We need a battery-driven machine that drives round a standing pallet by itself and winds stretch film on it. The customers are small warehouses that wrap all over the hall and have no room for a fixed turntable. Plan on 150 a year. Loads run from 800 x 600 half pallets to 1,200 x 800 and larger, any shape, up to 2.0 m high, and the film has to grip the pallet too, which is 144 mm high. They can keep a lane of 1.2 m clear round the load, under a mezzanine with 2.7 m of headroom. Floors are indoor, smooth and level.

It takes ordinary machine film, 500 mm wide on a 76 mm core, in rolls up to 250 mm across and 20 kg. Film pull should be adjustable up to 100 N. Wrapping speed is 40 m/min. Stay at 24 V and 400 W of rated motor power, which is what our service bench can test. One charge should do 30 pallets in a shift, and it should recharge overnight from any socket, 100 to 240 V. Keep it under 250 kg without film, because it travels on small tail lifts.

One person has to take it from pallet to pallet, so expect a 200 N pull on whatever they hold, and sooner or later somebody leaning on it. Where the machine touches the load, count on 100 N. People walk about while it works: it must stop by itself when it runs into someone, and nothing that comes down may crush a foot. If the battery dies, they must still be able to push it away.

**Design reasoning**

**What the loads ask for**

The film has to reach from below 144 mm to above 2.0 m. With a 500 mm web that means 1,600 mm of lift: the film's lower edge starts 100 mm above the floor and its upper edge ends at 2,200 mm.

The worst load while it wraps is the film pull with the roll at the top: 120 N from a full roll, with the brake at its end stop. The middle of the web is then 1.95 m up, so the pull tips the machine with 234 N·m. The other cases are a 20 kg roll hanging behind the mast, a person on the handle, and a bump at 0.67 m/s.

**Staying upright without growing long**

I put the driven axle at the rear, under the mast, and twin steered wheels in front. A longer wheelbase would hold the nose down better, but 700 mm at 40 degrees of lock turns on 700/tan 40 = 834 mm. The 480 mm I choose turns on 572 mm, so the machine stays close to a half pallet's corners.

So weight does the job. Both batteries stand on the nose deck, with five 20 mm steel plates, 22 kg, ahead of them. I estimate 320 N·m holding the nose down with the heaviest roll. The plates give 22 x 9.81 x 0.547 = 118 N·m of that; without them 202 N·m would face 234. Two tail rollers hang 10 mm above the floor, 190 mm behind the axle, and catch a jerk after 3 degrees.

**Following a load of any shape**

Motor steering with distance sensors would need a third motor, and the drive and lift already use the 400 W. Instead the load steers the machine. An arm on the fork carries a soft 260 mm wheel that rolls along the load. A long spring turns the fork toward the load, and the load pushes it back.

The spring gives about 21 N·m straight ahead on its first bolt and 29 on its second. The contact lies 0.28 m ahead of the kingpin, so it presses with 75 or 104 N. The arm is 50 x 20 x 2 mm tube; 100 N bends its root sideways with 26 N·m, about 8 MPa. With the wheel's weight and its depth below the arm, the sum stays under 30 MPa.

The locks are 40 degrees right and 30 left, and a 600 mm load should take 36. At the right lock the arm stays 26 mm from the side plate; EN ISO 13854 asks 25 for a finger.

The kingpin turns in two 6206 bearings, 70 mm between centres. A 300 N scrub at the floor, 0.37 m below the upper one, loads the lower one with 300 x 0.37/0.070 = 1.6 kN, against a static rating of 11.2 kN.

**Driving**

Film pull and rolling resistance come to 120 + 0.03 x 229 x 9.81 = 187 N. A bought 300 W transaxle gives 34 N·m at both wheels together, or 34/0.115 = 296 N. Its differential lets the wheels take the corners, and its spring-applied brake has a hand lever for pushing. A switch on that lever sits in the stop circuit, so nothing runs while the brake is released by hand.

**A fixed mast and a chain**

A telescopic mast would be lower when parked, but 2.7 m of headroom doesn't ask for it. The mast is two folded 3 mm channels and a face plate, 100 x 150 mm, open at the rear for the trolley. Film pull and the overhanging roll bend its foot with about 305 N·m. The walls of the two sides alone take that at 14 MPa.

I want the carriage down again within half a minute, so it moves at 64 mm/s. A 20 x 4 mm screw would turn at 960 rpm for that, and whips at about 550 on this length. A 06B chain has no such limit. Carriage and full roll weigh about 40 kg, 392 N; a self-locking 100 W worm gearmotor gives 650 N on a 13-tooth sprocket.

The trolley's nylon rollers stand 201 mm apart in height, and the overhang loads four of them with about 290 N each. The web's middle is level with the trolley's middle, so film pull hardly tilts it.

**Film tension without a motor**

A driven prestretch unit would break the power limit. The film runs over a rubber-covered roller with a disc brake on its shaft. At the knob's end stop the spring presses with about 293 N. On a mean radius of 26.5 mm, with friction of 0.45, that is 3.5 N·m, or 100 N at the film. A full roll's drag adds 15 to 20 N, but it fades as the roll empties; with a spring of 257 N the last of the film would get under 95 N. At 100 N and 0.67 m/s the brake makes 67 W, so the lining turns on a steel housing that leads the heat into the carriage's frame. The roll's hub is acetal, which keeps its bore in damp air.

**Walking it, and leaning on it**

The tiller is 50 x 30 x 2 mm tube on the fork. It springs upright and lowers by 60 degrees. A person leaning on the lowered handle with 750 N, 0.54 m ahead of the pivot, makes 405 N·m. At the pivot's hole the tube sees 150 MPa, against a yield of 235. The stop lies only 32 mm from the pivot, so its 16 mm pin takes 12.7 kN, 42 MPa in double shear beside the threads in its ends. Both pins therefore pass through reamed holes in two cheeks, and a solid block fills the tube's tail. Bending governs them: spread over the tube's width, the 12.7 kN bend the stop pin with 114 N·m, or 284 MPa, and the 14 mm pivot pin sees about 320. Drawn bar holds that, with a yield of at least 375, but the parts list doesn't ask for it yet. A damper slows the rise.

The same person is 0.77 m ahead of the kingpin and makes 576 N·m there. Two 6205 bearings, 55 mm between centres, would take 10.5 kN each, above their rating of 7.8 kN. The 6206 bearings take 576/0.070 = 8.2 kN each, and the 30 mm journal sees 217 MPa, against a yield of about 300.

With no roll on the machine, that person could also lift the rear wheels. So the tiller's cheeks reach down to a nylon roller under its pivot, 10 mm above the floor. It catches the nose after 2.5 degrees; about the roller, 405 N·m then face some 850 from the machine's weight, even if that is only 180 kg.

**Stopping for people**

A soft stainless band runs round the nose. Its shoes roll on ball bearings with side play, so a slanting hit doesn't jam them, and each side works its own switch. A floating plate under the carriage does the same for feet. It reaches 4 mm past a 250 mm roll; cut to the shape of the carriage's floor, it would leave up to 69 mm of the roll unguarded. These switches, the emergency stop and the brake's release switch open both channels of a safety relay, without the processor.

**Making 150 a year**

Nothing here earns a steel mould. Frame, fork, mast and carriage are laser-cut S235, partly folded, then welded and powder coated; pin holes are reamed after welding. Most turned parts are free-cutting steel, the kingpin C45. Hood and wheel guards are vacuum formed from 3 mm ABS, so the hood gets drafted walls and rounded edges. Wheels, drives, chain, bearings, charger and switches are bought.

**Leads that have to move**

The tiller's leads run in a conduit that lies in a bow under the deck, long enough for both locks. The carriage's lead is coiled beside the mast and gripped at both ends, ahead of the film. The wires that go up the mast lie in trunking inside it. The hood has one plug and a slack loop, so it can be lifted before it is unplugged.

**Putting it together and servicing it**

Drive, bumper and fork go into the chassis first. The mast is built lying down: chain, then trolley from the top, then the screwed cap. It is bolted up and gets the carriage. Electrics, counterweight and batteries follow, then hood, tiller, feeler and band. For service the tiller, which leans over the hood, is unpinned and laid aside first. Lifting the hood then opens the batteries, the main fuse and the control units.

**Check against the brief**

The model below lacks the changes named from here on. All of them hold up its release.

- Load height and pallet grip: met, film from 100 to 2,200 mm.
- Headroom: met. The highest point is the slackened brake knob at the top of travel, 2,405 mm.
- Lane: 667 + 339 = 1,006 mm along a side. I expect about 1,020 round corners; to be tested.
- Half pallets: 36 of 40 degrees by layout; to be tested.
- Roll: met, with 4 mm to spare round a 250 mm roll; with 20 kg on it the carriage takes 392 of the lift's 650 N.
- Film pull: the brake alone gives 100 N at its end stop, down to the last of the film. A full roll can pull 120 N, which tips with 234 of the 320 N·m. All of this hangs on the lining's friction; to be tested.
- Speed: met, 55 rpm on 230 mm wheels.
- Voltage and power: met, 24 V and 300 + 100 W.
- 30 pallets: at 3.5 minutes and 17.5 A each, 31 of 45 Ah. Lead-acid gives less at that rate; to be tested.
- Recharge: met, 45 Ah at 6 A is 7.5 hours plus the taper, and the charger takes 100 to 240 V.
- Mass: I estimate 180 to 210 kg without film; to be weighed.
- Tail lifts: a ramp steeper than 2.5 degrees meets the nose roller before the front wheels, and the roller must carry the nose up; to be tested.
- Handle loads: a 200 N pull makes 200 x 0.84 = 168 N·m at the pivot, well under the 405 of leaning, but the fork's top isn't shown to hold it yet. Leaning is missed: tube, kingpin and bearings hold 750 N, and so do pins of drawn bar, but the fork's 6 mm top passes the same 576 N·m on to the kingpin's flange, and its stress is still to be worked out.
- Contact with the load: the arm's strength is met, with under 30 of 235 MPa. The second bolt presses with 104 N, and more while steering in, so light stacks need the first.
- Stopping: at 2 m/s² it takes 0.11 m. The shoes give 12 mm and the band must give the rest; to be tested. Beside the band it is missed: someone who stands close to the load meets the feeler, which works no switch. A sprung bow ahead of its arm and wheel must open the stop circuit and give those 0.11 m, yet clear any bulge of the load that the wheel can roll over; to be tested.
- Foot protection: the plate covers the whole roll and has 14 mm of travel. A foot under its rear edge tilts it about its front pins, 344 mm away. The switch stands 72 mm from them and opens after 1 mm, so the edge rises 344/72 = 4.8 mm first; to be tested.
- Pushing with a flat battery: the release lever frees the brake; the push that the gearing then takes is to be tested.

Some weak spots stay open. The band guards only the front; flanks and rear need pressure-sensitive edges in the stop circuit. The open mast is soft in twist; how far the film pull turns it, and whether the trolley then still runs freely, has to be worked out. The tiller's spring lifts it with only about 2 N·m to spare; it must be stronger, since a tiller that stays down reaches out ahead of the band.

The gravest one: the carriage has no fall arrest beyond chain and worm. A catch on the trolley must lock it to the mast when it drops too fast; its room in there has to be worked out.

design.py (build123d, millimetres) builds the pieces and their assembly, and ends with product, the parts list, where each made piece names the folder of its shop programs. Its other words: bodies: what moves as one, the first standing still; joins: how the copies of a body hold; joints: a tree, each at 0 in the pose drawn; stops: copies that meet at the end of a range; loops: pins that close a linkage; couples: gears, screws, belts and cables; followers: pushed along until they touch; rolls: how it runs on the floor; springs: their two ends; cables: drawn only; order: each copy with the way it comes from, and how far; show: about six seconds of the product at work; along: threaded on before the wire is fixed; carries: the load of its use; yearly: how many are made in a year; spec: the ratings, loads, sizes and flows of such a product; drives: what moves each axis; tools: tool points with their payload. Part 1 of 5:

FILE: design.py
"""Self-propelled pallet stretch wrapper. The origin lies on the floor under the rear axle; it drives toward -y, with the load on its -x side."""

import functools
import math

from build123d import *


# Threads and standard parts
PITCH = {3: 0.5, 4: 0.7, 5: 0.8, 6: 1, 8: 1.25, 10: 1.5, 12: 1.75}
CLEAR = {3: 3.4, 4: 4.5, 5: 5.5, 6: 6.6, 8: 9, 10: 11}
CORE = {3: 2.5, 4: 3.3, 5: 4.2, 6: 5, 8: 6.8, 10: 8.5}
CAP_HEAD = {3: 5.5, 4: 7, 5: 8.5, 6: 10, 8: 13, 10: 16}
BUTTON_HEAD = {3: 5.7, 4: 7.6, 5: 9.5, 6: 10.5, 8: 14}
NUT = {3: (5.5, 2.4), 4: (7, 3.2), 5: (8, 4.7), 6: (10, 5.2), 8: (13, 6.8), 12: (18, 6)}
BEARING = {626: (6, 19, 6), 698: (8, 19, 6), 6001: (12, 28, 8), 6002: (15, 32, 9), 6200: (10, 30, 9), 6202: (15, 35, 11), 6206: (30, 62, 16), 6900: (10, 22, 6)}
TIGHT, LIGHT_PRESS, NYLON_PRESS, SLIP = 0.02, 0.01, 0.09, 0.02
CLINCH_HOLE, STANDOFF_D = 5.4, {3: 4.2, 5: 7.1}  # self-clinching nut M4 and standoffs
SHIM = 0.5  # to DIN 988, chosen from 0.1 to 1 to suit each weldment

# Chassis
SIDE_X, SIDE_T, SIDE_FRONT, SIDE_TOP = 307, 10, -346, 305
FLOOR_Z, FLOOR_T, FLOOR_FRONT = 45, 8, -400
FLOOR_TOP = FLOOR_Z + FLOOR_T
WALL_T, FRONT_WALL_Y, MID_WALL_Y, REAR_Y = 4, -285, -111, 155  # rear faces of the three bulkheads
INNER_X = 272  # half width between the rear wheels
FLOOR_WINDOW, WALL_WINDOW, WALL_WINDOW_X = (520, 144), (220, 100), 128
NOSE_T, NOSE_R = 10, 312  # this plate carries the kingpin and the batteries
NOSE_TOP = SIDE_TOP + NOSE_T
DECK_Z, DECK_T = 195, 10
DECK_TOP = DECK_Z + DECK_T
DECK_DUCT = (125, -70)
COVER_Y, COVER_T, COVER_SCREWS = 56, 2, ((135, 72), (250, 72))
INLET = (-222, 262)  # IEC 60320 C14 appliance inlet
EARTH, BOND_AT = (-165, 280), (-140, 32)  # bare metal under both screws

# Against rearing: 120 N of film pull at the top takes 234 of the 320 N m that hold the nose down with the heaviest roll; two rollers catch a jerk after 3 degrees
WEIGHT_T, WEIGHT_PLATES, WEIGHT_SCREW = 20, 5, (110, -540)
TAIL_X, TAIL_AT, TAIL_D, TAIL_W, TAIL_PIN, TAIL_PLAY, TAIL_LUG_T = 255, (190, 35), 50, 19.5, 12, 0.25, 10

# Rear drive
AXLE_Z, REAR_WHEEL_W, REAR_WHEEL_X, REAR_HUB_D, ARCH_R = 115, 50, 279, 198, 122
HALF_SHAFT_D, HALF_SHAFT_END = 20, 320  # 6 x 6 key to DIN 6885
SADDLES = [(x, y) for x in (-170, 170) for y in (-26, 26)]
WHEEL_HUB = 40  # across the flats of the steel hub in each wheel
DRIVE_MOTOR_Y = 92
RELEASE_X, RELEASE_L, RELEASE_W, RELEASE_T, RELEASE_SWING, RELEASE_SLOT = 246, 135, 12, 5, 20, (10, 52)  # this lever frees the brake for pushing
RELEASE_FLAT, RELEASE_TIP, RELEASE_TRAVEL = 28, 5, 2.5  # a flat on its ring opens a switch of the stop circuit within the first 12 degrees

# Hood and wheel guards
HOOD_WALL = 3
RIM_Z, RIM_R, RIM_Y, RIM_REAR, RIM_CORNER = 310, 321, -335, 60, 70
SKIRT_H, DRAFT, SHOULDER, SHOULDER_EDGE = 29, 3, 44, 10
LEDGE_X, LEDGE_Z, LEDGE_RAMP, LEDGE_COVE = 120, 344, 22, 6  # at the nose the shoulder gives way to a flat ledge
DOME_Z, DOME_Y, DOME_W, DOME_L, DOME_H = 345, 20, 311, 640, 412
DOME_FALL, DOME_FULL, DOME_TAPER = 0.06, (2, 4.3, 2.6), (0.37, 650)
FLANK_X, FLANK_LEAN, BACK_Y = 302, 7, 42
RIDGE_X, RIDGE_H, RIDGE_W = (56, 116), (20, 27), (48, 68)  # at the nose and at the mast
RIDGE_SPREAD = 170  # toward the mast each ridge runs out into its facet
FLANK_BLEND, FACET_BLEND, BACK_BLEND = 14, 17, 30
HOOD_ROWS, HOOD_POINTS = 38, 90
MAST_SLOT_W, MAST_SLOT_Y = 110, -2
HOOD_SCREWS, HOOD_SCREW_Z = (-268, -32), 321
GUARD_WALL, FLARE_R, FLARE_TOP_R, FLARE_H = 3, 152, 136, 19
GUARD_SCREWS = ((-258, 280), (-200, 205), (-12, 289))

# Control panel, in the plane of the hood's facet
PANEL = Plane(Pos(181, -183, 658) * Rot(0, 0, 74.5) * Rot(56.5, 0, 0) * Rot(0, 0, 10))
PANEL_L, PANEL_W, PANEL_T, PANEL_BORDER, GASKET_T, SQUEEZE = 236, 152, 2, 15, 1.5, 0.25
PANEL_SCREWS = [(u * (PANEL_L - PANEL_BORDER) / 2, v * (PANEL_W - PANEL_BORDER) / 2) for u in (-1, 1) for v in (-1, 1)]
WINDOW = (PANEL_L - 2 * PANEL_BORDER - 2, PANEL_W - 2 * PANEL_BORDER - 2)
DISPLAY_AT, DISPLAY_L, DISPLAY_W = (-52, 27), 56, 36
KEYS = [(u, v) for u in (20, 46) for v in (18, 40)] + [(u, v) for u in (14, 40, 66) for v in (-36, -14)] + [(-56, -12), (-64, -38)]
KEY_D, KEY_H = 12, 12
PANEL_BOARD, PANEL_BOARD_GAP, BOARD_T = (190, 108), 8, 1.6
PANEL_POSTS = [(u, v) for u in (-88, -10, 88) for v in (-47, 47)]
PANEL_PLUG_AT = (-22, -22)
STOP_AT, FLANK_CONTROLS, FLANK_CONTROL_Z, CONTROL_HOLE = (229, 606), (-70, -34), 517, 22.5  # holes to IEC 60947-5-1

KINGPIN_Y, STEERED, LOCK_RIGHT, LOCK_LEFT = -480, 26, 40, 30  # the corner of a 600 mm load takes 36 degrees; at 40 the feeler arm stays 26 mm from the side plate, where EN ISO 13854 asks 25 for a finger
FORK_X, FORK_SIDE_T, FORK_T, FORK_FRONT, FORK_REAR, FORK_TOP, FORK_LOW = 62, 8, 6, -135, 80, 262, 145
THICK_BEND = 8  # inside radius in 6 mm plate
FRONT_WHEEL_D, FRONT_HUB_D, FRONT_WHEEL_W, FRONT_WHEEL_X = 200, 180, 45, 14
HOUSING_Z, HOUSING_H, HOUSING_D, HOUSING_FLANGE, HOUSING_PCD = 295, 86, 74, 110, 92
KINGPIN_FLANGE, KINGPIN_PCD = 70, 52
LOCK_RADIUS, LOCK_PIN_D, LOCK_PIN_TOP, LOCK_SPIGOT, LOCK_SLOT_W = 100, 28, 312, 16, 32
ANCHOR_BOLTS, HOOK_Z = ((-94, -96), (-118, -123)), 235  # staggered, so that the spring on either bolt passes the other
REAR_ANCHOR, REAR_HOOK_Z = (-255, -318), 288
CONDUIT_D, CONDUIT_SLOPE, CHEEK_TIE, TILLER_TIES = 13, 50, (-176, 228), (210, 260)
CONDUIT_X, CONDUIT_Z, CLIP_Y, CLIP_TAB = -110, 283, -40, 14  # the conduit's fitting in the front bulkhead, and its clip on the fork
CORNER_SENSOR = (89, KINGPIN_Y)  # the fork's corner comes under it from 38 degrees right, when the feeler has left the load

# Feeler
ARM_W, ARM_H, ARM_WALL, ARM_BEND_R = 50, 20, 2, 60
ARM_ROOT_Y, ARM_Z, ARM_SWEEP, ARM_LOW, ARM_RISE, ARM_CRANK, ARM_L, ARM_STOCK = -15, 195, 30, 325, 97, 35, 638, 20
ARM_FLANGE_T, ARM_SCREWS = 8, ((-48, -27), (48, -27))
FEELER_S, FEELER_Z, FEELER_D, FEELER_W, FEELER_HUB_W = 530, 140, 260, 85, 75
BOSS_D, BOSS_PROUD, BOSS_HEAD, STEM_D = 25, 4, 18, 16
FEELER_UP, FEELER_DOWN = 56, 65

# Tiller, about its pivot
TILLER_Y, TILLER_Z, TILLER_W, TILLER_H, TILLER_WALL, TILLER_BEND_R = -228, 175, 50, 30, 2, 100
TILLER_TAIL, TILLER_KNEE, TILLER_LEAN, TILLER_TOP, TILLER_SWING = 42, 467, 45, 500, 60
BOX, BOX_WALL, BOX_PROUD = 60, 3, 8
BUTTONS, BUTTON_DEPTH, BOX_SLOT_W = ((0, -11.5), (0, 11.5)), 42, 22  # both buttons stand in a lid, and come out with it for wiring
LID, LID_T, LID_SCREWS = (44, 48), 2, ((-17, 0), (17, 0))
LOOP_D, LOOP_WALL, LOOP_X, LOOP_L, LOOP_R = 18, 1.5, 175, 165, 50
PIN_X, CHEEK_T, STOP_PIN_D, BACK_STOP_Z = 27, 6, 16, 236
CHEEK_X = PIN_X + SHIM
NOSE_ROLLER_AT = (TILLER_Y, TAIL_AT[1])  # the cheeks reach down to this roller, which catches the nose when somebody leans on the tiller
PIVOT_D, PIVOT_BUSH, PIVOT_SLEEVE_D = 14, (16, 17, 22), 21  # flanged bushes: outside, length, flange
PIN_END = CHEEK_X + CHEEK_T + 0.2  # pivot and stop pin pass through reamed holes in both cheeks; their screws only keep them in
HEEL_T, HEEL_SUNK, HEEL_PLAY = 20, 2, 0.4  # a solid block fills the tube's tail where it bears on the stop pin
TILLER_SPRING_X, TILLER_SPRING_HIGH, BOLT_SLEEVE_D, CONDUIT_ENTRY = 50, 165, 14, 330
TILLER_SPRING_LOW = (-175, 210)  # above the pivot, so that the spring lifts the tiller from right down against its weight and friction
DAMPER_EYE, DAMPER_ROOT = (25, 33), (-70, 204)  # on the tiller and in the fork; the damper lets the tiller rise in about 2 s
DAMPER_D, DAMPER_ROD, DAMPER_TUBE, DAMPER_SHUT, DAMPER_STROKE, DAMPER_WINDOW = 15, 6, 88, 130, 50, (22, 207)
CLEVIS, CLEVIS_PIN, DAMPER_LUG_T = 10, 5, 4  # clevis 5 x 10 to DIN 71752
SWUNG = math.radians(TILLER_SWING)
STOP_PIN = (TILLER_Y + (TILLER_H + STOP_PIN_D) / 2 * math.cos(SWUNG) + 32 * math.sin(SWUNG), TILLER_Z + (TILLER_H + STOP_PIN_D) / 2 * math.sin(SWUNG) - 32 * math.cos(SWUNG))

# Bumper
BAND_R, BAND_T, BAND_Y, BAND_END, BAND_Z, BAND_H = 287, 1, -688, -435, 85, 90  # the soft band gives way while the machine stops
BAND_SCREWS = ((-455, 105), (-455, 155))
SHOE_T, BUMPER_TRAVEL, GUIDE_YS, GUIDE_Z = 6, 12, (-325, -275), 72
GUIDE_D, GUIDE_BUSH_D, GUIDE_PLAY, SIDE_PLAY = BEARING[698][1], 25, 0.5, 2  # each shoe rolls on two ball bearings, and is free to skew
RUB_AT = (-352, 118)
LEVER_PIVOT, LEVER_T, LEVER_Z, LEVER_H, LEVER_END = (120, -327), 8, 98, 40, 296
BUMPER_SPRING_X, SPRING_POST_Y, BUMPER_SPRING_Z, BUMPER_SWITCH_X = 240, -388, 144, 228
SWITCH_NOSE, SWITCH_TIP, SWITCH_TRAVEL = 13, 28, 15  # from the shoulder of a plunger switch

# Mast and lift
MAST_X, MAST_FRONT, MAST_REAR, MAST_T, MAST_LIP, MAST_FLANGE, MAST_TOP = 50, 5, 155, 3, 15, 25, 2100
FOOT_T, FOOT_X, FOOT_BRIDGE, CAP_T = 10, 105, 30, 6
CAP_LUG = (12, 14, 10)  # the cap is screwed on, and the trolley goes in from the top
MAST_Z = DECK_TOP + FOOT_T
FOOT_SCREWS = [(x, y) for x in (-84, 84) for y in (20, 82, 136)]
CHAIN_PITCH, TEETH, LINKS, CHAIN_Y, SPROCKET_Z = 9.525, 13, 384, 24, 285  # chain 06B-1 to ISO 606
SPROCKET_R = CHAIN_PITCH / 2 / math.sin(math.pi / TEETH)
IDLER_Z = SPROCKET_Z + (LINKS - TEETH) / 2 * CHAIN_PITCH
GEARMOTOR_SCREWS = [(x, z) for x in (-32, 32) for z in (-45, 76)]
MOTOR_PLATE_T = 8
BUFFER_H, BUFFER_Y = 25, 105
CHAIN_COVER, LUG_W, LUG_H, LUG_T = (50, 20, 2), 30, 22, 6  # a tube that shuts the mast's open back
CHAIN_COVER_Y, LUG_ZS = MAST_REAR - CHAIN_COVER[1], (MAST_Z + LUG_H / 2, MAST_TOP - LUG_H / 2)
LIFT_TRAVEL, LIFTED = 1600, 410
TROLLEY_Z, TROLLEY_L, TROLLEY_X, TROLLEY_T, TROLLEY_REAR = DECK_TOP + BUFFER_H + LIFTED, 245, 26.4, 6, 160
RIB_YS, CHEEK_WINDOW, CHEEK_WINDOW_AT = (55, 126), (80, 72), (100, 113)
ROLLER_D, ROLLER_W, ROLLER_LIP, ROLLER_X, ROLLER_Z, ROLLER_PLAY = 40, 10, 2.6, 33.9, 22, 0.1
KEEPER_PLAY = 2  # the carriage's weight lays the lower rollers on the front flanges and the upper ones on the lips; the other four stand clear
FRONT_ROLLER_Y, REAR_ROLLER_Y = MAST_FRONT + 2 * MAST_T + ROLLER_D / 2, MAST_REAR - MAST_T - ROLLER_D / 2
ROLLERS = [(FRONT_ROLLER_Y + ROLLER_PLAY, ROLLER_Z), (FRONT_ROLLER_Y + KEEPER_PLAY, TROLLEY_L - ROLLER_Z), (REAR_ROLLER_Y - KEEPER_PLAY, ROLLER_Z), (REAR_ROLLER_Y - ROLLER_PLAY, TROLLEY_L - ROLLER_Z)]
PUCKS, PUCK_H, PUCK_STUD, PUCK_PLAY = ((100, 58), (100, TROLLEY_L - 58)), 10, 16, 1  # each is set to its mast and locked
FLAG, SENSOR_GAP = (79, 165), 2
LINK_T, LINK_HOLE_Y, LINK_Z = 1.05, 9.5, 100  # attachments 06B-1 A2
LINK_ZS = [LINK_Z + k * CHAIN_PITCH for k in (-1, 1)]
LINK_SCREWS = [(CHAIN_Y + LINK_HOLE_Y, z + k * CHAIN_PITCH / 2) for z in LINK_ZS for k in (-1, 1)]
LINK_BAR_T, BAR_SCREWS, KEY_HOLE = 12, [(45, LINK_Z + v) for v in (-12, 12)], 11  # the bar hangs on the chain, and is screwed to the trolley through the mast's side
MOUNT_T, MOUNT_SCREWS = 8, [(x, z) for x in (-15, 15) for z in (30, TROLLEY_L - 30)]
LIMIT_ZS = [TROLLEY_Z - LIFTED + FLAG[1] + rise for rise in (0, LIFT_TRAVEL)]
SONAR_SCREWS, SONAR_Z = ((24, 2025), (48, 2025)), 2062
LEAD_BRACKET_Y, LEAD_Z, LEAD_X, LEAD_D = 82, 1510, -136, 6
LEAD_HOOK_AT, LEAD_LOOP = (LEAD_X + 12, -12), 34
LEAD_CLIP_AT, LEAD_CLIP_TAB = (-88, 2), 11  # a clip grips the carriage's lead before it passes the loop
WIRE_TUBE, WIRE_TUBE_Y, WIRE_HOLE, WIRE_ENTRY_Z, TOP_EXIT_Z, WIRE_TUBE_OVER = 12, 62, 18, 243, 2057, 15
WIRE_TUBE_X = MAST_X - MAST_T - WIRE_TUBE / 2
CAP_SCREWS = [(side * (MAST_X - MAST_T - CAP_LUG[0] / 2), WIRE_TUBE_Y) for side in (1, -1)]
LIGHT_Y, LIGHT_D, LIGHT_BASE, LIGHT_TIER = 76, 70, 112, 58

# Film carriage
CARRIAGE_Y, CARRIAGE_T, CARRIAGE_X, CARRIAGE_Z, CARRIAGE_TOP, CARRIAGE_ROOF_Y = TROLLEY_REAR + MOUNT_T, 4, 122, 484, 1076, 295
CARRIAGE_FLOOR, CARRIAGE_ROOF = CARRIAGE_Z + CARRIAGE_T, CARRIAGE_TOP - CARRIAGE_T
SIGHT_SLOT = (100, 850)
ROLL_AT, ROLL_Z, ROLL_D, ROLL_MOST, ROLL_W, CORE_D = (0, 405), 510, 220, 250, 500, 76  # machine film, 500 wide on a 76 core, up to 250 across
RIB_X, RIB_T, RIB_DEPTH, RIB_TOP = 23, 8, 19, 860  # two ribs stiffen the carriage's floor and back
PAD, PAD_T, LINING_T, HUB_H, HUB_FLOAT = 72, 6, 4, 182, 1  # the hub stands on a lining, whose drag keeps the web taut
HUB_BORE, HUB_PLAY = 25, 0.4  # acetal on steel, which keeps its size in damp air
PAD_TOP = CARRIAGE_FLOOR + PAD_T
HUB_Z = PAD_TOP + LINING_T
BRAKE_AT, BRAKE_TUBE_D, IDLE_AT, IDLE_TUBE_D, STUB_H, FLOAT = (68, 235), 60, (-95, 218), 40, 15, 1
BRAKE_TUBE_L, IDLE_TUBE_L = 534, CARRIAGE_ROOF - CARRIAGE_FLOOR - 2 * STUB_H - 6 - FLOAT
BRAKE_D, BRAKE_HOUSING_H, BRAKE_PCD, BRAKE_DISC_H, BRAKE_SPRING_L, BRAKE_PIN_Z = 72, 30, 90, 29, 36, 20
KNOB_TURNS = (-6, 4)  # from the shaft's shoulder, at 100 N of film tension, back to the roll's own drag
BRAKE_SLOT_W, BRAKE_SLOT_Z = 5, 16  # the disc follows the lining down as it wears
GUARD_PINS, GUARD_SWITCH, GUARD_WIRE = [(side * x, y) for x, y in ((108, 190), (66, 390)) for side in (1, -1)], (0, 262), (0, 196)
GUARD_T, GUARD_WASHER_T = 2, 1.2  # its pins are flush below, and rise through the carriage's floor
GUARD_PIN_HOLE, GUARD_PIN_ROOM = 8.5, 10.5  # a hole and a slot locate it, and the rear holes are wide: a tilt of 6 degrees can't wedge it
GUARD_GAP, GUARD_TIES = SWITCH_TIP - CARRIAGE_T, (580, 780, 980)
PHOTOCELL_SCREWS, PHOTOCELL_Z, JUNCTION_AT = ((-92, 252), (-92, 278)), 64, (-34, 228)
LEAD_ARM_X, LEAD_ARM_YS, LEAD_ARM_SCREWS = -100, (126, 211), ((-72, 184), (-72, 204))  # this arm holds the lead beside the mast, ahead of the carriage and the film
GLAND_Y, GLAND_Z, GLAND_L = 142, 24, 62

# Supply and controls under the hood
BATTERY, BATTERY_X, BATTERY_Y, ROD_X, ROD_L = (197, 165, 170), 100, -351, 212, 200
TRAY_T, TRAY_LIP = 2, 25
FUSE_AT, FUSE_HOLES = (-250, -382), ((0, -42), (0, 42))
PLATE_Y, PLATE_L, PLATE_T, PLATE_SCREW_X = -189, 188, 3, 255
PLATE_TOP, PLATE_SCREW_YS = DECK_TOP + PLATE_T, (FRONT_WALL_Y + LUG_H / 2, MID_WALL_Y + 6)
PLATE_SCREWS = [(side * PLATE_SCREW_X, y) for y in PLATE_SCREW_YS for side in (1, -1)]
POWER_BOARD, POWER_BOARD_AT, POWER_POST_L = (180, 120), (130, PLATE_Y), 12
POWER_POSTS = [(u, v) for u in (-85, 18, 85) for v in (-55, 55)]
POWER_TERMINALS, POLE_PITCH = {"supply": (3, 50), "lift": (51, 50)}, 5.08
POWER_PLUGS = {**{name: (u, -46) for name, u in (("interlock", -77), ("tiller", -64), ("corner", -51), ("key", -38), ("light", -9), ("sonar", 7), ("upper limit", 21), ("lower limit", 35), ("panel", 49), ("encoder", 77))},
               **{name: (u, 46) for name, u in (("relay", -68), ("carriage", -45), ("traction", -25))}}
CHARGER_HOLES, SMALL_HOLES, CONTROLLER_HOLES, RELAY_HOLES = [(u, v) for u in (-52, 52) for v in (-45, 45)], ((0, -31), (0, 31)), ((0, -64), (0, 64)), ((0, -52), (0, 52))
UNITS = {"Charger": ((-208, PLATE_Y), CHARGER_HOLES), "Contactor": ((-118, -236), SMALL_HOLES), "Fuse block": ((-118, -156), SMALL_HOLES),
         "Traction controller": ((-48, PLATE_Y), CONTROLLER_HOLES), "Safety relay": ((14, PLATE_Y), RELAY_HOLES), "Hood socket": ((248, PLATE_Y), SMALL_HOLES)}
UNIT_H = {"Charger": 54, "Contactor": 66, "Fuse block": 30, "Traction controller": 38, "Safety relay": 80, "Hood socket": 30, "Hood plug": 35}

UP, DOWN, LEFT, RIGHT, BACK, AHEAD = (0, 0, 1), (0, 0, -1), (1, 0, 0), (-1, 0, 0), (0, 1, 0), (0, -1, 0)
CUT = Mode.SUBTRACT


# Sketch and feature helpers

def outline(*corners):
    """A face through corners (u, v) or (u, v, radius)."""
    face = Face(Wire.make_polygon([c[:2] for c in corners]))
    for u, v, radius in (c for c in corners if len(c) > 2):
        face = face.fillet_2d(radius, [face.vertices().sort_by_distance((u, v, 0))[0]])
    return face if face.normal_at().Z > 0 else -face


def both_sides(*corners):
    """An outline that is symmetric about u = 0, from the corners of one half."""
    return outline(*corners, *[(-c[0], *c[1:]) for c in corners[::-1]])


def holes(d, places):
    with Locations(*places):
        Circle(d / 2, mode=CUT)


def shifted(centre, places):
    return [(centre[0] + u, centre[1] + v) for u, v in places]


def ring_of(pcd, count=4, start=45):
    return [(pcd / 2 * math.cos(a), pcd / 2 * math.sin(a)) for a in (math.radians(start + 360 * k / count) for k in range(count))]


def mirrored(*places):
    return [(side * u, v) for u, v in places for side in (1, -1)]


def at(point, way=UP, x_dir=None):
    """The place whose z axis points along way."""
    return Location(Plane(point, x_dir=x_dir, z_dir=way))


def block(xs, ys, zs, edge=0, mode=Mode.ADD):
    solid = Solid.make_box(xs[1] - xs[0], ys[1] - ys[0], zs[1] - zs[0], Plane((xs[0], ys[0], zs[0])))
    add(solid.fillet(edge, solid.edges()) if edge else solid, mode=mode)


def rod(d, start, way, length, mode=Mode.ADD):
    add(Solid.make_cylinder(d / 2, length, Plane(start, z_dir=way)), mode=mode)


def spin(*corners, mode=Mode.ADD, place=Location()):
    """Revolves the outline (r, z) about z."""
    add(place * Solid.revolve(Plane.XZ * outline(*corners), 360, Axis.Z), mode=mode)


def turn(outside, inside=(), edge=0.5, parted=False):
    """A turned body from z = 0: steps (diameter, length) outside and in the bore. Outer corners get a lead-in, but for those of a parted-off underside."""
    def side(steps):
        points, z = [], 0
        for d, length in steps:
            points += [Vector(d / 2, z), Vector(d / 2, z := z + length)]
        return points
    loop = side(outside) + side(inside or [(0, sum(length for _, length in outside))])[::-1]
    corners = []
    for before, p, after in zip(loop[-1:] + loop, loop, loop[1:] + loop[:1]):
        size = min(edge, (p - before).length / 3, (after - p).length / 3)
        sharp = p.X == 0 or (p - before).cross(after - p).Z < 0 or size < 0.15 or parted and p.Y == 0
        corners += [p] if sharp else [p + (before - p).normalized() * size, p + (after - p).normalized() * size]
    spin(*[(c.X, c.Y) for c in corners])


def tapped(d, depth, point, way):
    """A blind thread that opens toward way, over its core hole and drill point."""
    core, bottom = CORE[d] / 2, depth + 3 * PITCH[d]
    spin((0, 1), (d / 2, 1), (d / 2, -depth), (core, -depth), (core, -bottom), (0, -bottom - core * math.tan(math.radians(31))), mode=CUT, place=at(point, way))


def tube_section(w, h, wall):
    return outline(*[(u * w / 2, v * h / 2, 2 * wall) for u, v in ((1, 1), (-1, 1), (-1, -1), (1, -1))]) - outline(*[(u * (w / 2 - wall), v * (h / 2 - wall), wall) for u, v in ((1, 1), (-1, 1), (-1, -1), (1, -1))])


def angle_section(a, b, t, r):
    """Folded sheet with its outer corner at the origin, and legs a along u and b along v; a negative leg points the other way."""
    u, v = math.copysign(t, a), math.copysign(t, b)
    return outline((0, 0, r + t), (a, 0), (a, v), (u, v, r), (u, b), (0, b))


# Chassis: laser-cut plates, welded and powder coated

def make_side_plate():
    ears = [c for y in HOOD_SCREWS[::-1] for c in ((y + 15, SIDE_TOP), (y + 15, HOOD_SCREW_Z + 8, 4), (y - 15, HOOD_SCREW_Z + 8, 4), (y - 15, SIDE_TOP))]
    with BuildPart() as part:
        with BuildSketch():
            add(outline((SIDE_FRONT, FLOOR_Z), (REAR_Y, FLOOR_Z), (REAR_Y, AXLE_Z + 60, 140), (25, SIDE_TOP, 20), *ears, (SIDE_FRONT, SIDE_TOP)))
            add(outline((-ARCH_R, 0), (ARCH_R, 0), (ARCH_R, AXLE_Z), (-ARCH_R, AXLE_Z)), mode=CUT)
            holes(2 * ARCH_R, [(0, AXLE_Z)])
            holes(5, [*GUARD_SCREWS, *[(y, HOOD_SCREW_Z) for y in HOOD_SCREWS]])
            holes(CLEAR[8], [(y, GUIDE_Z) for y in GUIDE_YS])
        extrude(amount=SIDE_T)
    return part.part


def make_floor_plate():
    with BuildPart() as part:
        with BuildSketch():
            add(both_sides((INNER_X, -90, 5), (INNER_X, -135, 5), (SIDE_X, -135), (SIDE_X, FLOOR_FRONT, 15), (185, FLOOR_FRONT, 20), (105, -345, 20), (70, -305, 20)))
            holes(8, mirrored(LEVER_PIVOT))
            holes(6, mirrored((BUMPER_SPRING_X, SPRING_POST_Y)))
            with Locations((0, (FRONT_WALL_Y + MID_WALL_Y - WALL_T) / 2)):
                RectangleRounded(*FLOOR_WINDOW, 20, mode=CUT)
        extrude(amount=FLOOR_T)
    return part.part


def make_front_bulkhead():
    with BuildPart() as part:
        with BuildSketch():
            add(both_sides((256, FLOOR_TOP), (256, 95, 5), (SIDE_X, 95), (SIDE_X, SIDE_TOP)))
            holes(12.5, mirrored((BUMPER_SWITCH_X, LEVER_Z + LEVER_H / 2)))
            holes(16.5, [(CONDUIT_X, CONDUIT_Z)])
        extrude(amount=WALL_T)
    return part.part


def make_middle_bulkhead():
    with BuildPart() as part:
        with BuildSketch():
            add(both_sides((INNER_X, FLOOR_TOP), (INNER_X, DECK_Z)))
            with Locations(*mirrored((WALL_WINDOW_X, (FLOOR_TOP + DECK_Z) / 2))):
                RectangleRounded(*WALL_WINDOW, 20, mode=CUT)
        extrude(amount=WALL_T)
    return part.part


def make_rear_bulkhead():
    with BuildPart() as part:
        with BuildSketch():
            add(both_sides((SIDE_X, FLOOR_Z), (SIDE_X, 145), (INNER_X, DECK_TOP)))
            with Locations(*mirrored((70, 115), (140, 115), (210, 115))):  # motor vents
                SlotOverall(70, 10, rotation=90, mode=CUT)
        extrude(amount=WALL_T)
    return part.part


def make_mast_deck():
    with BuildPart() as part:
        with BuildSketch():
            add(both_sides((INNER_X, MID_WALL_Y - WALL_T), (INNER_X, REAR_Y - WALL_T)))
            holes(10, FOOT_SCREWS)
            holes(CLEAR[8], SADDLES)
            holes(6, [(0, BUFFER_Y), *PLATE_SCREWS[2:]])
            holes(5, [*mirrored(*COVER_SCREWS), BOND_AT])
            holes(32, [DECK_DUCT])
            with Locations((RELEASE_X, DRIVE_MOTOR_Y - 9)):
                RectangleRounded(*RELEASE_SLOT, 2, align=(Align.CENTER, Align.MIN), mode=CUT)
        extrude(amount=DECK_T)
    return part.part


def make_nose_deck():
    short = math.degrees((LOCK_SLOT_W - LOCK_PIN_D) / 2 / LOCK_RADIUS)
    with BuildPart() as part:
        with BuildSketch():
            with BuildLine():
                ThreePointArc((-NOSE_R, RIM_Y), (0, RIM_Y - NOSE_R), (NOSE_R, RIM_Y))
                Polyline((NOSE_R, RIM_Y), (NOSE_R, FRONT_WALL_Y), (-NOSE_R, FRONT_WALL_Y), (-NOSE_R, RIM_Y))
            make_face()
            SlotArc(Edge.make_circle(LOCK_RADIUS, Plane((0, KINGPIN_Y, 0)), 270 - LOCK_RIGHT + short, 270 + LOCK_LEFT - short), LOCK_SLOT_W, mode=CUT)
            holes(HOUSING_D + 0.5, [(0, KINGPIN_Y)])
            holes(CLEAR[8], [*shifted((0, KINGPIN_Y), ring_of(HOUSING_PCD)), REAR_ANCHOR])
            for d, places in ((4, shifted(FUSE_AT, FUSE_HOLES)), (6, mirrored((ROD_X, BATTERY_Y))), (10, mirrored(WEIGHT_SCREW)), (12, [CORNER_SENSOR])):
                holes(d, places)
        extrude(amount=NOSE_T)
    return part.part


def make_counterweight():
    """One plate of the stack in the hood's nose."""
    with BuildPart() as part:
        with BuildSketch():
            add(both_sides((200, -498, 6), (152, -552, 60), (70, -606, 60)))
            holes(HOUSING_FLANGE, [(0, KINGPIN_Y)])
            holes(CLEAR[10], mirrored(WEIGHT_SCREW))
        extrude(amount=WEIGHT_T)
    return part.part


def make_tail_lug():
    y, z = TAIL_AT
    with BuildPart() as part:
        with BuildSketch():
            add(outline((REAR_Y, FLOOR_Z), (y - 10, z - 14, 10), (y + 14, z - 14, 12), (y + 14, z + 10, 12), (REAR_Y + 10, DECK_Z, 4), (REAR_Y, DECK_Z)))
            holes(10, [TAIL_AT])
        extrude(amount=TAIL_LUG_T)
    return part.part


def rear_cover(side):
    """Closes the bay under the hood beside the mast; its foot points to the rear."""
    high = SIDE_TOP - DECK_TOP
    with BuildPart() as part:
        extrude(Plane.YZ * angle_section(26, high, COVER_T, COVER_T), INNER_X, dir=(side, 0, 0))
        extrude(Plane.XZ * outline(*[(side * x, z) for x, z in ((-1, -1), (FOOT_X + 4, -1), (FOOT_X + 4, 14), (80, 14), (80, 62), (MAST_X + 2, 62), (MAST_X + 2, high), (-1, high))]), 30, both=True, mode=CUT)
        for x, y in COVER_SCREWS:
            rod(CLEAR[5], (side * x, y - COVER_Y, 0), UP, COVER_T, CUT)
        with BuildSketch(Plane.XZ):
            with Locations(*[(side * (104 + 14 * k), 58) for k in range(11 if side > 0 else 4)]):
                SlotOverall(56, 5, rotation=90)
            if side < 0:
                with Locations((INLET[0], INLET[1] - DECK_TOP)):
                    RectangleRounded(28, 21, 2)
                    with GridLocations(40, 0, 2, 1):
                        Circle(CLEAR[3] / 2)
                with Locations((EARTH[0], EARTH[1] - DECK_TOP)):
                    Circle(CLEAR[4] / 2)
        extrude(amount=-COVER_T, mode=CUT)
    return part.part


def make_left_rear_cover():
    return rear_cover(1)


def make_right_rear_cover():
    return rear_cover(-1)


def make_battery_tray():
    half = BATTERY[1] / 2 + 1
    with BuildPart() as part:
        extrude(Plane.YZ * outline(*[(side * c[0], *c[1:]) for side in (1, -1) for c in ((half + TRAY_T, 0, 2 * TRAY_T), (half + TRAY_T, TRAY_LIP), (half, TRAY_LIP), (half, TRAY_T, TRAY_T))[::side]]), ROD_X + 12, both=True)
        for x, y in mirrored((ROD_X, 0)):
            rod(CLEAR[6], (x, y, 0), UP, TRAY_T, CUT)
    return part.part


def make_control_plate():
    """It carries the electrical units and takes their heat."""
    with BuildPart() as part:
        with BuildSketch():
            with Locations((0, PLATE_Y)):
                RectangleRounded(2 * INNER_X, PLATE_L, 6)
            holes(CLEAR[6], PLATE_SCREWS)
            holes(CLINCH_HOLE, [p for unit in UNITS.values() for p in shifted(*unit)])
            holes(STANDOFF_D[3], shifted(POWER_BOARD_AT, POWER_POSTS))
        extrude(amount=PLATE_T)
    return part.part


def make_battery_strap():
    with BuildPart() as part:
        with BuildSketch():
            RectangleRounded(2 * ROD_X + 24, 30, 5)
            holes(CLEAR[6], mirrored((ROD_X, 0)))
        extrude(amount=6)
    return part.part


# Hood: a dome with two ridges, flat flanks, a facet on each shoulder and a flat back, on a stepped rim

FACET_AT, FACET_WAY = tuple(PANEL.origin), tuple(PANEL.z_dir)
FLANK_SLOPE, BACK_SLOPE = math.tan(math.radians(FLANK_LEAN)), math.tan(math.radians(DRAFT))


def blend(a, b, size):
    """Two faces that meet in a rounded edge."""
    return max(a, b) + (max(size - abs(a - b), 0) / size) ** 3 * size / 6


def hood_skin(x, y, z):
    """How far a point lies outside the hood's dome."""
    x, ahead, up = abs(x), max(DOME_Y - y, 0), max(z - DOME_Z, 0)
    sizes = (DOME_W + (z - DOME_Z) * (DOME_TAPER[0] - ahead / DOME_TAPER[1]), DOME_L, DOME_H - DOME_FALL * ahead)
    terms = [(v / size) ** n for v, size, n in zip((x, ahead, up), sizes, DOME_FULL)]
    dome = (sum(terms) - 1) / max(math.hypot(*(n * t / max(v, 1) for v, t, n in zip((x, ahead, up), terms, DOME_FULL))), 1e-4)
    along = (1 - ahead / DOME_L + up / 1000) / 1.4
    across = x - RIDGE_X[0] - (RIDGE_X[1] - RIDGE_X[0]) * along
    across /= RIDGE_W[0] + (RIDGE_W[1] - RIDGE_W[0]) * along + (across > 0) * RIDGE_SPREAD * along ** 6
    ridge = (RIDGE_H[0] + (RIDGE_H[1] - RIDGE_H[0]) * along ** 2) * max(1 - abs(across) ** 2.6, 0) ** 3
    facet = sum((p - o) * n for p, o, n in zip((x, y, z), FACET_AT, FACET_WAY))
    flank, back = x - FLANK_X + (z - DOME_Z) * FLANK_SLOPE, y - BACK_Y + (z - DOME_Z) * BACK_SLOPE
    return blend(blend(blend(dome - ridge, flank, FLANK_BLEND), facet, FACET_BLEND), back, BACK_BLEND)


def on_hood(start, way, wall=0):
    """Where a line from inside meets the dome, or the inside of its wall."""
    def meet(level):
        near, far = 0, 800
        for _ in range(20):
            mid = (near + far) / 2
            near, far = (mid, far) if hood_skin(*(s + mid * w for s, w in zip(start, way))) < level else (near, mid)
        return Vector(start) + Vector(way) * near
    p = meet(0)
    return meet(-wall * Vector(*(hood_skin(*(p + Vector(d) / 2)) - hood_skin(*(p - Vector(d) / 2)) for d in (LEFT, BACK, UP))).length) if wall else p


def hood_dome(wall):
    """A loft through side profiles, which stand upright between the ridges and fan out toward the flanks."""
    half = []
    for k in range(HOOD_ROWS + 1):
        start, tilt = (200 * math.sin(1.35 * k / HOOD_ROWS), -200, RIM_Z - 10), math.radians(74) * (k / HOOD_ROWS) ** 3
        turns = [math.pi * (u + 0.24 * (1 - u) * math.sin(math.pi * u) ** 2) for u in (i / HOOD_POINTS for i in range(HOOD_POINTS + 1))]
        half.append([on_hood(start, (math.sin(tilt) * math.sin(a), -math.cos(a), math.cos(tilt) * math.sin(a)), wall) for a in turns])
    rows = [[Vector(-p.X, p.Y, p.Z) for p in row] for row in half[:0:-1]] + half
    return Solid.make_loft([Wire([Edge.make_spline(row, parameters=list(range(len(row)))), Edge.make_line(row[-1], row[0])]) for row in rows])


def hood_rim(wall, below):
    """The upright skirt and its sloping shoulder."""
    grow = below * BACK_SLOPE - wall
    r = RIM_R + grow
    with BuildPart() as part:
        with BuildSketch(Plane.XY.offset(RIM_Z - below)):
            with BuildLine():
                ThreePointArc((-r, RIM_Y), (0, RIM_Y - r), (r, RIM_Y))
                FilletPolyline((r, RIM_Y), (r, RIM_REAR + grow), (-r, RIM_REAR + grow), (-r, RIM_Y), radius=RIM_CORNER + grow)
            make_face()
        extrude(amount=below + SKIRT_H + SHOULDER - wall * math.tan(math.radians(22.5)), taper=DRAFT)
        chamfer(part.faces().sort_by(Axis.Z)[-1].edges(), SHOULDER)
        fillet(part.edges().filter_by_position(Axis.Z, RIM_Z + SKIRT_H - 6, RIM_Z + SKIRT_H + 6), SHOULDER_EDGE - wall)
        half, run = LEDGE_X + wall * math.tan(math.radians(LEDGE_RAMP / 2)), SHOULDER / math.tan(math.radians(LEDGE_RAMP))
        extrude(Plane.XZ.offset(-RIM_Y) * both_sides((half, LEDGE_Z - wall), (half + run, LEDGE_Z - wall + SHOULDER)), RIM_R + 9, dir=AHEAD, mode=CUT)
    return part.part


@functools.cache
def hood_body(wall):
    """The hood's outside, or with wall the room inside it."""
    body = hood_dome(wall) + hood_rim(wall, 15 if wall else 0)
    foot = [edge for edge in body.edges().filter_by_position(Axis.Z, LEDGE_Z - wall - 1, LEDGE_Z + SHOULDER) if abs((edge @ 0.5).X) < LEDGE_X + SHOULDER and (edge @ 0.5).Y < RIM_Y and abs(hood_skin(*(edge @ 0.5)) + wall) < 1]
    return body.fillet(LEDGE_COVE + wall, foot)


STOP_PLACE = at((STOP_AT[0], BACK_Y - (STOP_AT[1] - DOME_Z) * BACK_SLOPE, STOP_AT[1]), (0, 1, BACK_SLOPE))
FLANK_PLACES = [at((FLANK_X - (FLANK_CONTROL_Z - DOME_Z) * FLANK_SLOPE, y, FLANK_CONTROL_Z), (1, 0, FLANK_SLOPE), BACK) for y in FLANK_CONTROLS]
HOOD_SCREW_PLACES = [at((side * (RIM_R - (HOOD_SCREW_Z - RIM_Z - 4) * BACK_SLOPE), y, HOOD_SCREW_Z), (side, 0, 0)) for side in (1, -1) for y in HOOD_SCREWS]


def make_hood():
    outside, room = hood_body(0), hood_body(HOOD_WALL)
    drilled = [(PANEL.location * Pos(u, v), CLEAR[4]) for u, v in PANEL_SCREWS] + [(p, CONTROL_HOLE) for p in (STOP_PLACE, *FLANK_PLACES)] + [(p, CLEAR[5]) for p in HOOD_SCREW_PLACES]
    with BuildPart() as part:
        add(outside)
        block((-RIM_R - 9, RIM_R + 9), (RIM_Y - RIM_R - 9, RIM_REAR + 9), (RIM_Z - 30, RIM_Z), mode=CUT)
        add(room, mode=CUT)
        with BuildSketch(PANEL):
            RectangleRounded(*WINDOW, 8)
        window = extrude(amount=8, both=True, mode=Mode.PRIVATE)
        with BuildSketch(Plane.XY.offset(RIM_Z - 1)):  # the slot for the mast
            add(both_sides((MAST_SLOT_W / 2, MAST_SLOT_Y, 8), (MAST_SLOT_W / 2, RIM_REAR + 9)))
        slot = extrude(amount=500, mode=Mode.PRIVATE)
        add([window, slot, *[Solid.make_cylinder(d / 2, 12, Plane(place).offset(-8)) for place, d in drilled]], mode=CUT)
    return part.part


@functools.cache
def guard_body(lift, high=FLARE_H):
    """The wheel guard before trimming, in the side plate's plane about the axle: a flat with a raised arch, lift above the tool."""
    slope = math.atan2(high, FLARE_R - FLARE_TOP_R)
    out = lift * math.tan(slope / 2)
    section = [(0, -10), (FLARE_R + 30, -10), (FLARE_R + 30, lift), (FLARE_R - 3 + out, lift, 8 - lift), (FLARE_TOP_R - 3 + out, high + lift, 4 + lift), (0, high + lift)]
    with BuildPart() as part:
        revolve(Plane.XZ * outline(*section), Axis.Z, 180)
        for side in (1, -1):
            extrude(Plane.XZ * outline(*[(side * c[0], *c[1:]) for c in section]), 100, dir=AHEAD)
        block((-330, 330), (-100, 230), (-10, lift))
    return part.part


@functools.cache
def guard_outline():
    top, low = RIM_Z - 2 - AXLE_Z, 50 - AXLE_Z
    with BuildSketch() as sketch:
        add(outline((-290, top, 6), (-268, 110, 40), (-160, -2, 8), (0, -2), (0, low), (REAR_Y + 1, low, 6), (REAR_Y + 1, 62, 140), (27, top, 20)))
        add(outline((-ARCH_R, low - 1), (ARCH_R, low - 1), (ARCH_R, 0), (-ARCH_R, 0)), mode=CUT)
        holes(2 * ARCH_R, [(0, 0)])
        holes(CLEAR[5], shifted((0, -AXLE_Z), GUARD_SCREWS))
    return sketch.sketch.face()


def make_left_guard():
    outside, tool, shape = guard_body(GUARD_WALL), guard_body(0), guard_outline()
    with BuildPart() as part:
        extrude(shape, FLARE_H + 10, dir=UP)
        add(outside, mode=Mode.INTERSECT)
        add(tool, mode=CUT)
    return part.part


def make_right_guard():
    left = make_left_guard()
    with BuildPart() as part:
        add(left)
        mirror(about=Plane.YZ, mode=Mode.REPLACE)
    return part.part


def panel_openings(play=0.8):
    holes(KEY_D + play, KEYS)
    with Locations(DISPLAY_AT):
        RectangleRounded(DISPLAY_L + play, DISPLAY_W + play, 1, mode=CUT)


def make_panel_plate():
    with BuildPart() as part:
        with BuildSketch():
            RectangleRounded(PANEL_L, PANEL_W, 4)
            panel_openings()
            holes(CLEAR[4], PANEL_SCREWS)
            holes(STANDOFF_D[3], PANEL_POSTS)
        extrude(amount=PANEL_T)
    return part.part


def make_panel_gasket():
    with BuildPart() as part:
        with BuildSketch():  # it closes round the keys and the display
            RectangleRounded(PANEL_L, PANEL_W, 4)
            panel_openings(-0.3)
            holes(CLEAR[4], PANEL_SCREWS + PANEL_POSTS)
        extrude(amount=GASKET_T)
    return part.part


def make_panel_overlay():
    with BuildPart() as part:
        with BuildSketch():
            RectangleRounded(PANEL_L - 2 * PANEL_BORDER, PANEL_W - 2 * PANEL_BORDER, 3)
            panel_openings()
        extrude(amount=0.5)
    return part.part


def bare_board(size, posts):
    with BuildPart() as part:
        with BuildSketch():
            Rectangle(*size)
            holes(3.2, posts)
        extrude(amount=BOARD_T)
    return part.part


def make_panel_board():
    return bare_board(PANEL_BOARD, PANEL_POSTS)


def make_power_board():
    return bare_board(POWER_BOARD, POWER_POSTS)


# Steering

def make_kingpin_housing():
    _, seat, wide = BEARING[6206]
    with BuildPart() as part:
        turn([(HOUSING_FLANGE, SIDE_TOP - HOUSING_Z), (HOUSING_D, HOUSING_H - SIDE_TOP + HOUSING_Z)], [(seat - TIGHT, wide), (56, HOUSING_H - 2 * wide), (seat - TIGHT, wide)], 0.8)
        for x, y in ring_of(HOUSING_PCD):
            rod(8, (x, y, 0), UP, SIDE_TOP - HOUSING_Z, CUT)
    return part.part


def make_kingpin():
    steps = [(20, FORK_T - 1), (KINGPIN_FLANGE, 12), (37, HOUSING_Z - FORK_TOP - 12), (BEARING[6206][0] - SLIP / 2, HOUSING_H - 1)]
    with BuildPart() as part:
        turn(steps, edge=0.8)
        tapped(10, 20, (0, 0, sum(length for _, length in steps)), UP)
        for x, y in ring_of(KINGPIN_PCD):
            rod(8, (x, y, FORK_T - 1), UP, 12, CUT)
    return part.part


def sleeve(d, bore, length, parted=False):
    with BuildPart() as part:
        turn([(d, length)], [(bore, length)], 0.4, parted)
    return part.part


def make_kingpin_spacer():
    return sleeve(37, 30.5, HOUSING_H - 2 * BEARING[6206][2])


def make_end_washer():
    return sleeve(38, 10.5, 4, parted=True)


def make_lock_pin():
    with BuildPart() as part:
        turn([(LOCK_SPIGOT - 0.4, FORK_T - 1), (LOCK_PIN_D, LOCK_PIN_TOP - FORK_TOP)])
    return part.part


TIE_X, CHEEK_TIE_X = (-x - 4 - CONDUIT_D / 2 for x in (TILLER_W / 2, CHEEK_X + CHEEK_T))


def make_fork_top():
    with BuildPart() as part:
        extrude(Plane.YZ * (Pos(FORK_FRONT, 0) * angle_section(FORK_REAR - FORK_FRONT, FORK_LOW - FORK_TOP, FORK_T, THICK_BEND)), FORK_X + FORK_SIDE_T, both=True)
        with BuildSketch():
            Circle(20.4 / 2)
            with Locations(*ring_of(KINGPIN_PCD)):
                Circle(CLEAR[8] / 2)
            with Locations((0, -LOCK_RADIUS)):
                Circle(LOCK_SPIGOT / 2)
            with Locations((CHEEK_TIE_X + CLIP_TAB, CLIP_Y)):
                Circle(5 / 2)
        extrude(amount=-FORK_T, mode=CUT)
        for d, z in ((8, BACK_STOP_Z), DAMPER_WINDOW):
            rod(d, (0, FORK_FRONT, z - FORK_TOP), BACK, FORK_T, CUT)
    return part.part


def fork_side(tapped_holes):
    top, front, axle = FORK_TOP - FORK_T, FORK_FRONT + FORK_T, FRONT_WHEEL_D / 2
    with BuildPart() as part:
        with BuildSketch():
            add(outline((front, top, THICK_BEND), (front, FORK_LOW), (-68, FORK_LOW + 4, 8), (0, axle - 40, 24), (FORK_REAR, 185, 20), (FORK_REAR, top)))
            holes(8.5, [(0, axle)])
            if tapped_holes:
                holes(8, tapped_holes)
        extrude(amount=FORK_SIDE_T)
    return part.part


def make_left_fork_side():
    return fork_side([])


def make_right_fork_side():
    return fork_side(shifted((ARM_ROOT_Y, ARM_Z), ARM_SCREWS))


def make_anchor_plate():
    side = -FORK_X - FORK_SIDE_T
    with BuildPart() as part:
        with BuildSketch():
            add(outline((side, -50), (side - 60, -118, 8), (side - 60, FORK_FRONT, 8), (side, FORK_FRONT)))
            holes(CLEAR[8], ANCHOR_BOLTS)
        extrude(amount=FORK_T)
    return part.part


def make_tiller_cheek():
    with BuildPart() as part:
        with BuildSketch():
            add(outline((FORK_FRONT, FORK_LOW), (FORK_FRONT, FORK_TOP - 15), (-192, FORK_TOP - 15, 4), (-198, TILLER_Z + 30, 10), (TILLER_Y - 20, TILLER_Z + 16, 15), (TILLER_Y - 14, NOSE_ROLLER_AT[1] - 14, 12), (TILLER_Y + 14, NOSE_ROLLER_AT[1] - 14, 12), (-190, FORK_LOW, 30)))
            holes(PIVOT_D, [(TILLER_Y, TILLER_Z)])
            holes(CLEAR[8], [TILLER_SPRING_LOW, NOSE_ROLLER_AT])
            holes(STOP_PIN_D, [STOP_PIN])
        extrude(amount=CHEEK_T)
    return part.part


def make_damper_hanger():
    """It hangs under the fork's top, between the wheels."""
    (y, z), top = DAMPER_ROOT, FORK_TOP - FORK_T
    with BuildPart() as part:
        with BuildSketch():
            add(outline((y - 14, top), (y - 7, z - 7, 6), (y + 8, z - 7, 6), (y + 30, top)))
            holes(CLEVIS_PIN + 0.1, [DAMPER_ROOT])
        extrude(amount=DAMPER_LUG_T)
    return part.part


def cross_pin(steps, thread):
    with BuildPart() as part:
        turn(steps)
        tapped(thread, 2 * thread, (0, 0, 0), DOWN)
        tapped(thread, 2 * thread, (0, 0, sum(length for _, length in steps)), UP)
    return part.part


AXLE_X = FORK_X - SHIM - 0.2


def make_front_axle():
    journal = (BEARING[6202][0] - SLIP / 2, AXLE_X - FRONT_WHEEL_X)
    return cross_pin([journal, (20, 2 * FRONT_WHEEL_X), journal], 8)


def make_wheel_spacer():
    return sleeve(20, 15.25, FRONT_WHEEL_W - 2 * BEARING[6202][2])


def make_axle_ring():
    return sleeve(20, 15.25, FORK_X - FRONT_WHEEL_X - FRONT_WHEEL_W - SHIM, parted=True)


def make_tiller_pin():
    return cross_pin([(PIVOT_D - 2 * SLIP, 2 * PIN_END)], 6)

def make_stop_pin():
    return cross_pin([(STOP_PIN_D - 2 * SLIP, 2 * PIN_END)], 8)


def make_nose_roller():
    return sleeve(TAIL_D, 8.2, 2 * CHEEK_X - 1)


def coil(outer, wire, length):
    with BuildPart() as part:
        with BuildSketch():
            Circle(outer / 2)
            Circle(outer / 2 - wire, mode=CUT)
        extrude(amount=length)
    return part.part


# Feeler

ARM_HIGH = ARM_LOW + ARM_RISE / math.tan(math.radians(ARM_CRANK))
ARM_TOP = ARM_Z + ARM_RISE + ARM_H / 2
COLLAR_Z = FEELER_Z + FEELER_HUB_W / 2
BOSS_LOW = ARM_TOP - ARM_H - BOSS_HEAD
STEM_Z, STEM_TOP = BOSS_LOW - FEELER_UP, ARM_TOP + BOSS_PROUD + FEELER_DOWN


def make_feeler_arm():
    with BuildPart() as part:
        with BuildLine(Plane.XZ) as path:  # the press bends' dimples are left off
            FilletPolyline((-ARM_STOCK, 0), (ARM_LOW, 0), (ARM_HIGH, ARM_RISE), (ARM_L, ARM_RISE), radius=ARM_BEND_R)
        sweep(Plane.YZ.offset(-ARM_STOCK) * tube_section(ARM_W, ARM_H, ARM_WALL), path.line)
        split(bisect_by=Plane((0, 0, 0), z_dir=(math.cos(math.radians(ARM_SWEEP)), -math.sin(math.radians(ARM_SWEEP)), 0)))
        rod(BOSS_D, (FEELER_S, 0, ARM_RISE - ARM_H), UP, 2 * ARM_H, CUT)
    return part.part


def make_arm_flange():
    with BuildPart() as part:
        with BuildSketch():
            add(both_sides((60, -39, 8), (60, -16, 8), (36, 16, 5)))
            holes(CLEAR[8], ARM_SCREWS)
        extrude(amount=ARM_FLANGE_T)
    return part.part


def make_feeler_boss():
    shank = ARM_H + BOSS_PROUD
    with BuildPart() as part:
        turn([(35, BOSS_HEAD), (BOSS_D - 0.2, shank)], [(STEM_D + 0.25, shank + BOSS_HEAD)])
        rod(8, (0, 0, BOSS_HEAD / 2), LEFT, 20, CUT)
    return part.part


def make_feeler_stem():
    with BuildPart() as part:
        rod(STEM_D, (0, 0, 0), UP, STEM_TOP - STEM_Z)
        tapped(10, 28, (0, 0, 0), DOWN)
        tapped(8, 16, (0, 0, STEM_TOP - STEM_Z), UP)
    return part.part


def make_feeler_collar():
    length = STEM_Z - COLLAR_Z
    with BuildPart() as part:
        turn([(16, 3), (22, length - 3)], [(10.2, length)])
    return part.part


def make_feeler_spacer():
    return sleeve(15, 10.2, FEELER_HUB_W - 2 * BEARING[6200][2])


# Tiller

KNEE = Pos(0, 0, TILLER_KNEE) * Rot(-TILLER_LEAN, 0, 0)  # z runs up the leaning part


def make_tiller_stem():
    top = (KNEE * Pos(0, 0, TILLER_TOP)).position
    with BuildPart() as part:
        with BuildLine(Plane.YZ) as path:
            FilletPolyline((0, -TILLER_TAIL), (0, TILLER_KNEE), (top.Y, top.Z), radius=TILLER_BEND_R)
        sweep(Plane.XY.offset(-TILLER_TAIL) * tube_section(TILLER_W, TILLER_H, TILLER_WALL), path.line)
        rod(PIVOT_SLEEVE_D, (-TILLER_W, 0, 0), LEFT, 2 * TILLER_W, CUT)
        rod(BOLT_SLEEVE_D, (-TILLER_W, 0, TILLER_SPRING_HIGH), LEFT, 2 * TILLER_W, CUT)
        rod(18, (0, 0, CONDUIT_ENTRY), RIGHT, TILLER_W, CUT)
    return part.part


def make_tiller_sleeve():
    return sleeve(PIVOT_SLEEVE_D - 0.2, PIVOT_BUSH[0], 2 * PIN_X - 2.6)


def make_heel_block():
    with BuildPart() as part:
        with BuildSketch():
            RectangleRounded(TILLER_W - 2 * TILLER_WALL - HEEL_PLAY, TILLER_H - 2 * TILLER_WALL - HEEL_PLAY, TILLER_WALL + 0.5)
        extrude(amount=HEEL_T)
    return part.part


def make_damper_lug():
    (y, z), face = DAMPER_EYE, TILLER_H / 2
    with BuildPart() as part:
        with BuildSketch():
            add(outline((face, z - 10), (y + 6.5, z - 5.5, 5), (y + 6.5, z + 5.5, 5), (face, z + 14)))
            holes(CLEVIS_PIN + 0.1, [DAMPER_EYE])
        extrude(amount=DAMPER_LUG_T)
    return part.part


def make_bolt_sleeve():
    """It keeps the spring's bolt from crushing the tube."""
    return sleeve(BOLT_SLEEVE_D - 0.2, 8.5, TILLER_W)


def make_handle_loop():
    with BuildPart() as part:
        with BuildLine() as path:
            FilletPolyline((0, -LOOP_L / 2), (LOOP_X - TILLER_W / 2, -LOOP_L / 2), (LOOP_X - TILLER_W / 2, LOOP_L / 2), (0, LOOP_L / 2), radius=LOOP_R)
        with BuildSketch(Plane.YZ):
            with Locations((-LOOP_L / 2, 0)):
                Circle(LOOP_D / 2)
                Circle(LOOP_D / 2 - LOOP_WALL, mode=CUT)
        sweep(path=path.line)
    return part.part


def make_button_box():
    with BuildPart() as part:
        extrude(Plane.YZ * tube_section(BOX, BOX, BOX_WALL), TILLER_W / 2 - BOX_WALL, both=True)
        with BuildSketch(Plane.XY.offset(BOX / 2)):
            SlotCenterPoint((0, 0), BUTTONS[1], BOX_SLOT_W)
            with Locations(*LID_SCREWS):
                Circle(4 / 2)
        extrude(amount=-BOX_WALL, mode=CUT)
        rod(24, (0, BOX_PROUD, 0), DOWN, BOX, CUT)
    return part.part


def make_box_lid():
    with BuildPart() as part:
        with BuildSketch():
            RectangleRounded(*LID, 3)
            holes(16.2, BUTTONS)
            holes(CLEAR[4], LID_SCREWS)
        extrude(amount=LID_T)
    return part.part


def make_box_end():
    with BuildPart() as part:
        with BuildSketch():
            RectangleRounded(BOX, BOX, 2 * BOX_WALL)
        extrude(amount=BOX_WALL)
    return part.part


# Bumper

LEVER_FACE = LEVER_PIVOT[1] - LEVER_T / 2


def make_bumper_band():
    with BuildPart() as part:
        with BuildSketch():
            with Locations((0, (BAND_END - BAND_Y))):
                SlotCenterToCenter(2 * (BAND_END - BAND_Y), 2 * (BAND_R + BAND_T), rotation=90)
                SlotCenterToCenter(2 * (BAND_END - BAND_Y), 2 * BAND_R, rotation=90, mode=CUT)
            split(bisect_by=Plane.XZ.offset(BAND_Y - BAND_END))
        extrude(amount=BAND_H)
        for y, z in BAND_SCREWS:
            rod(CLEAR[6], (-2 * BAND_R, y - BAND_Y, z - BAND_Z), LEFT, 4 * BAND_R, CUT)
    return part.part


def make_bumper_shoe():
    front, low, top = BAND_END - 55, GUIDE_Z - 17, BAND_Z + BAND_H
    with BuildPart() as part:
        with BuildSketch():
            add(outline((front, BAND_Z, 4), (-420, BAND_Z, 6), (-400, low, 6), (GUIDE_YS[1] + 20, low, 6), (GUIDE_YS[1] + 20, GUIDE_Z + 17, 6), (LEVER_FACE, GUIDE_Z + 17, 3), (LEVER_FACE, top, 12), (front, top, 4)))
            with Locations(*[(y - BUMPER_TRAVEL / 2, GUIDE_Z) for y in GUIDE_YS]):
                SlotOverall(BUMPER_TRAVEL + GUIDE_D, GUIDE_D + GUIDE_PLAY, mode=CUT)
            holes(6, BAND_SCREWS)
            holes(CLEAR[5], shifted(RUB_AT, ((0, -10), (0, 10))))
        extrude(amount=SHOE_T)
    return part.part


def make_rub_block():
    with BuildPart() as part:
        block((-15, 15), (-20, 20), (0, 18))
        for v in (-10, 10):
            rod(5, (0, v, 0), UP, 18, CUT)
    return part.part


def guide_cheek(length, parted):
    """Its boss bears on a bearing's inner ring, and its face guides the shoe."""
    with BuildPart() as part:
        turn([(GUIDE_BUSH_D, length - SIDE_PLAY), (11.5, SIDE_PLAY)], [(8.2, length)], 0.1, parted)
    return part.part


def make_guide_bush():
    return guide_cheek(SIDE_X - BAND_R, False)


def make_guide_washer():
    return guide_cheek(4, True)
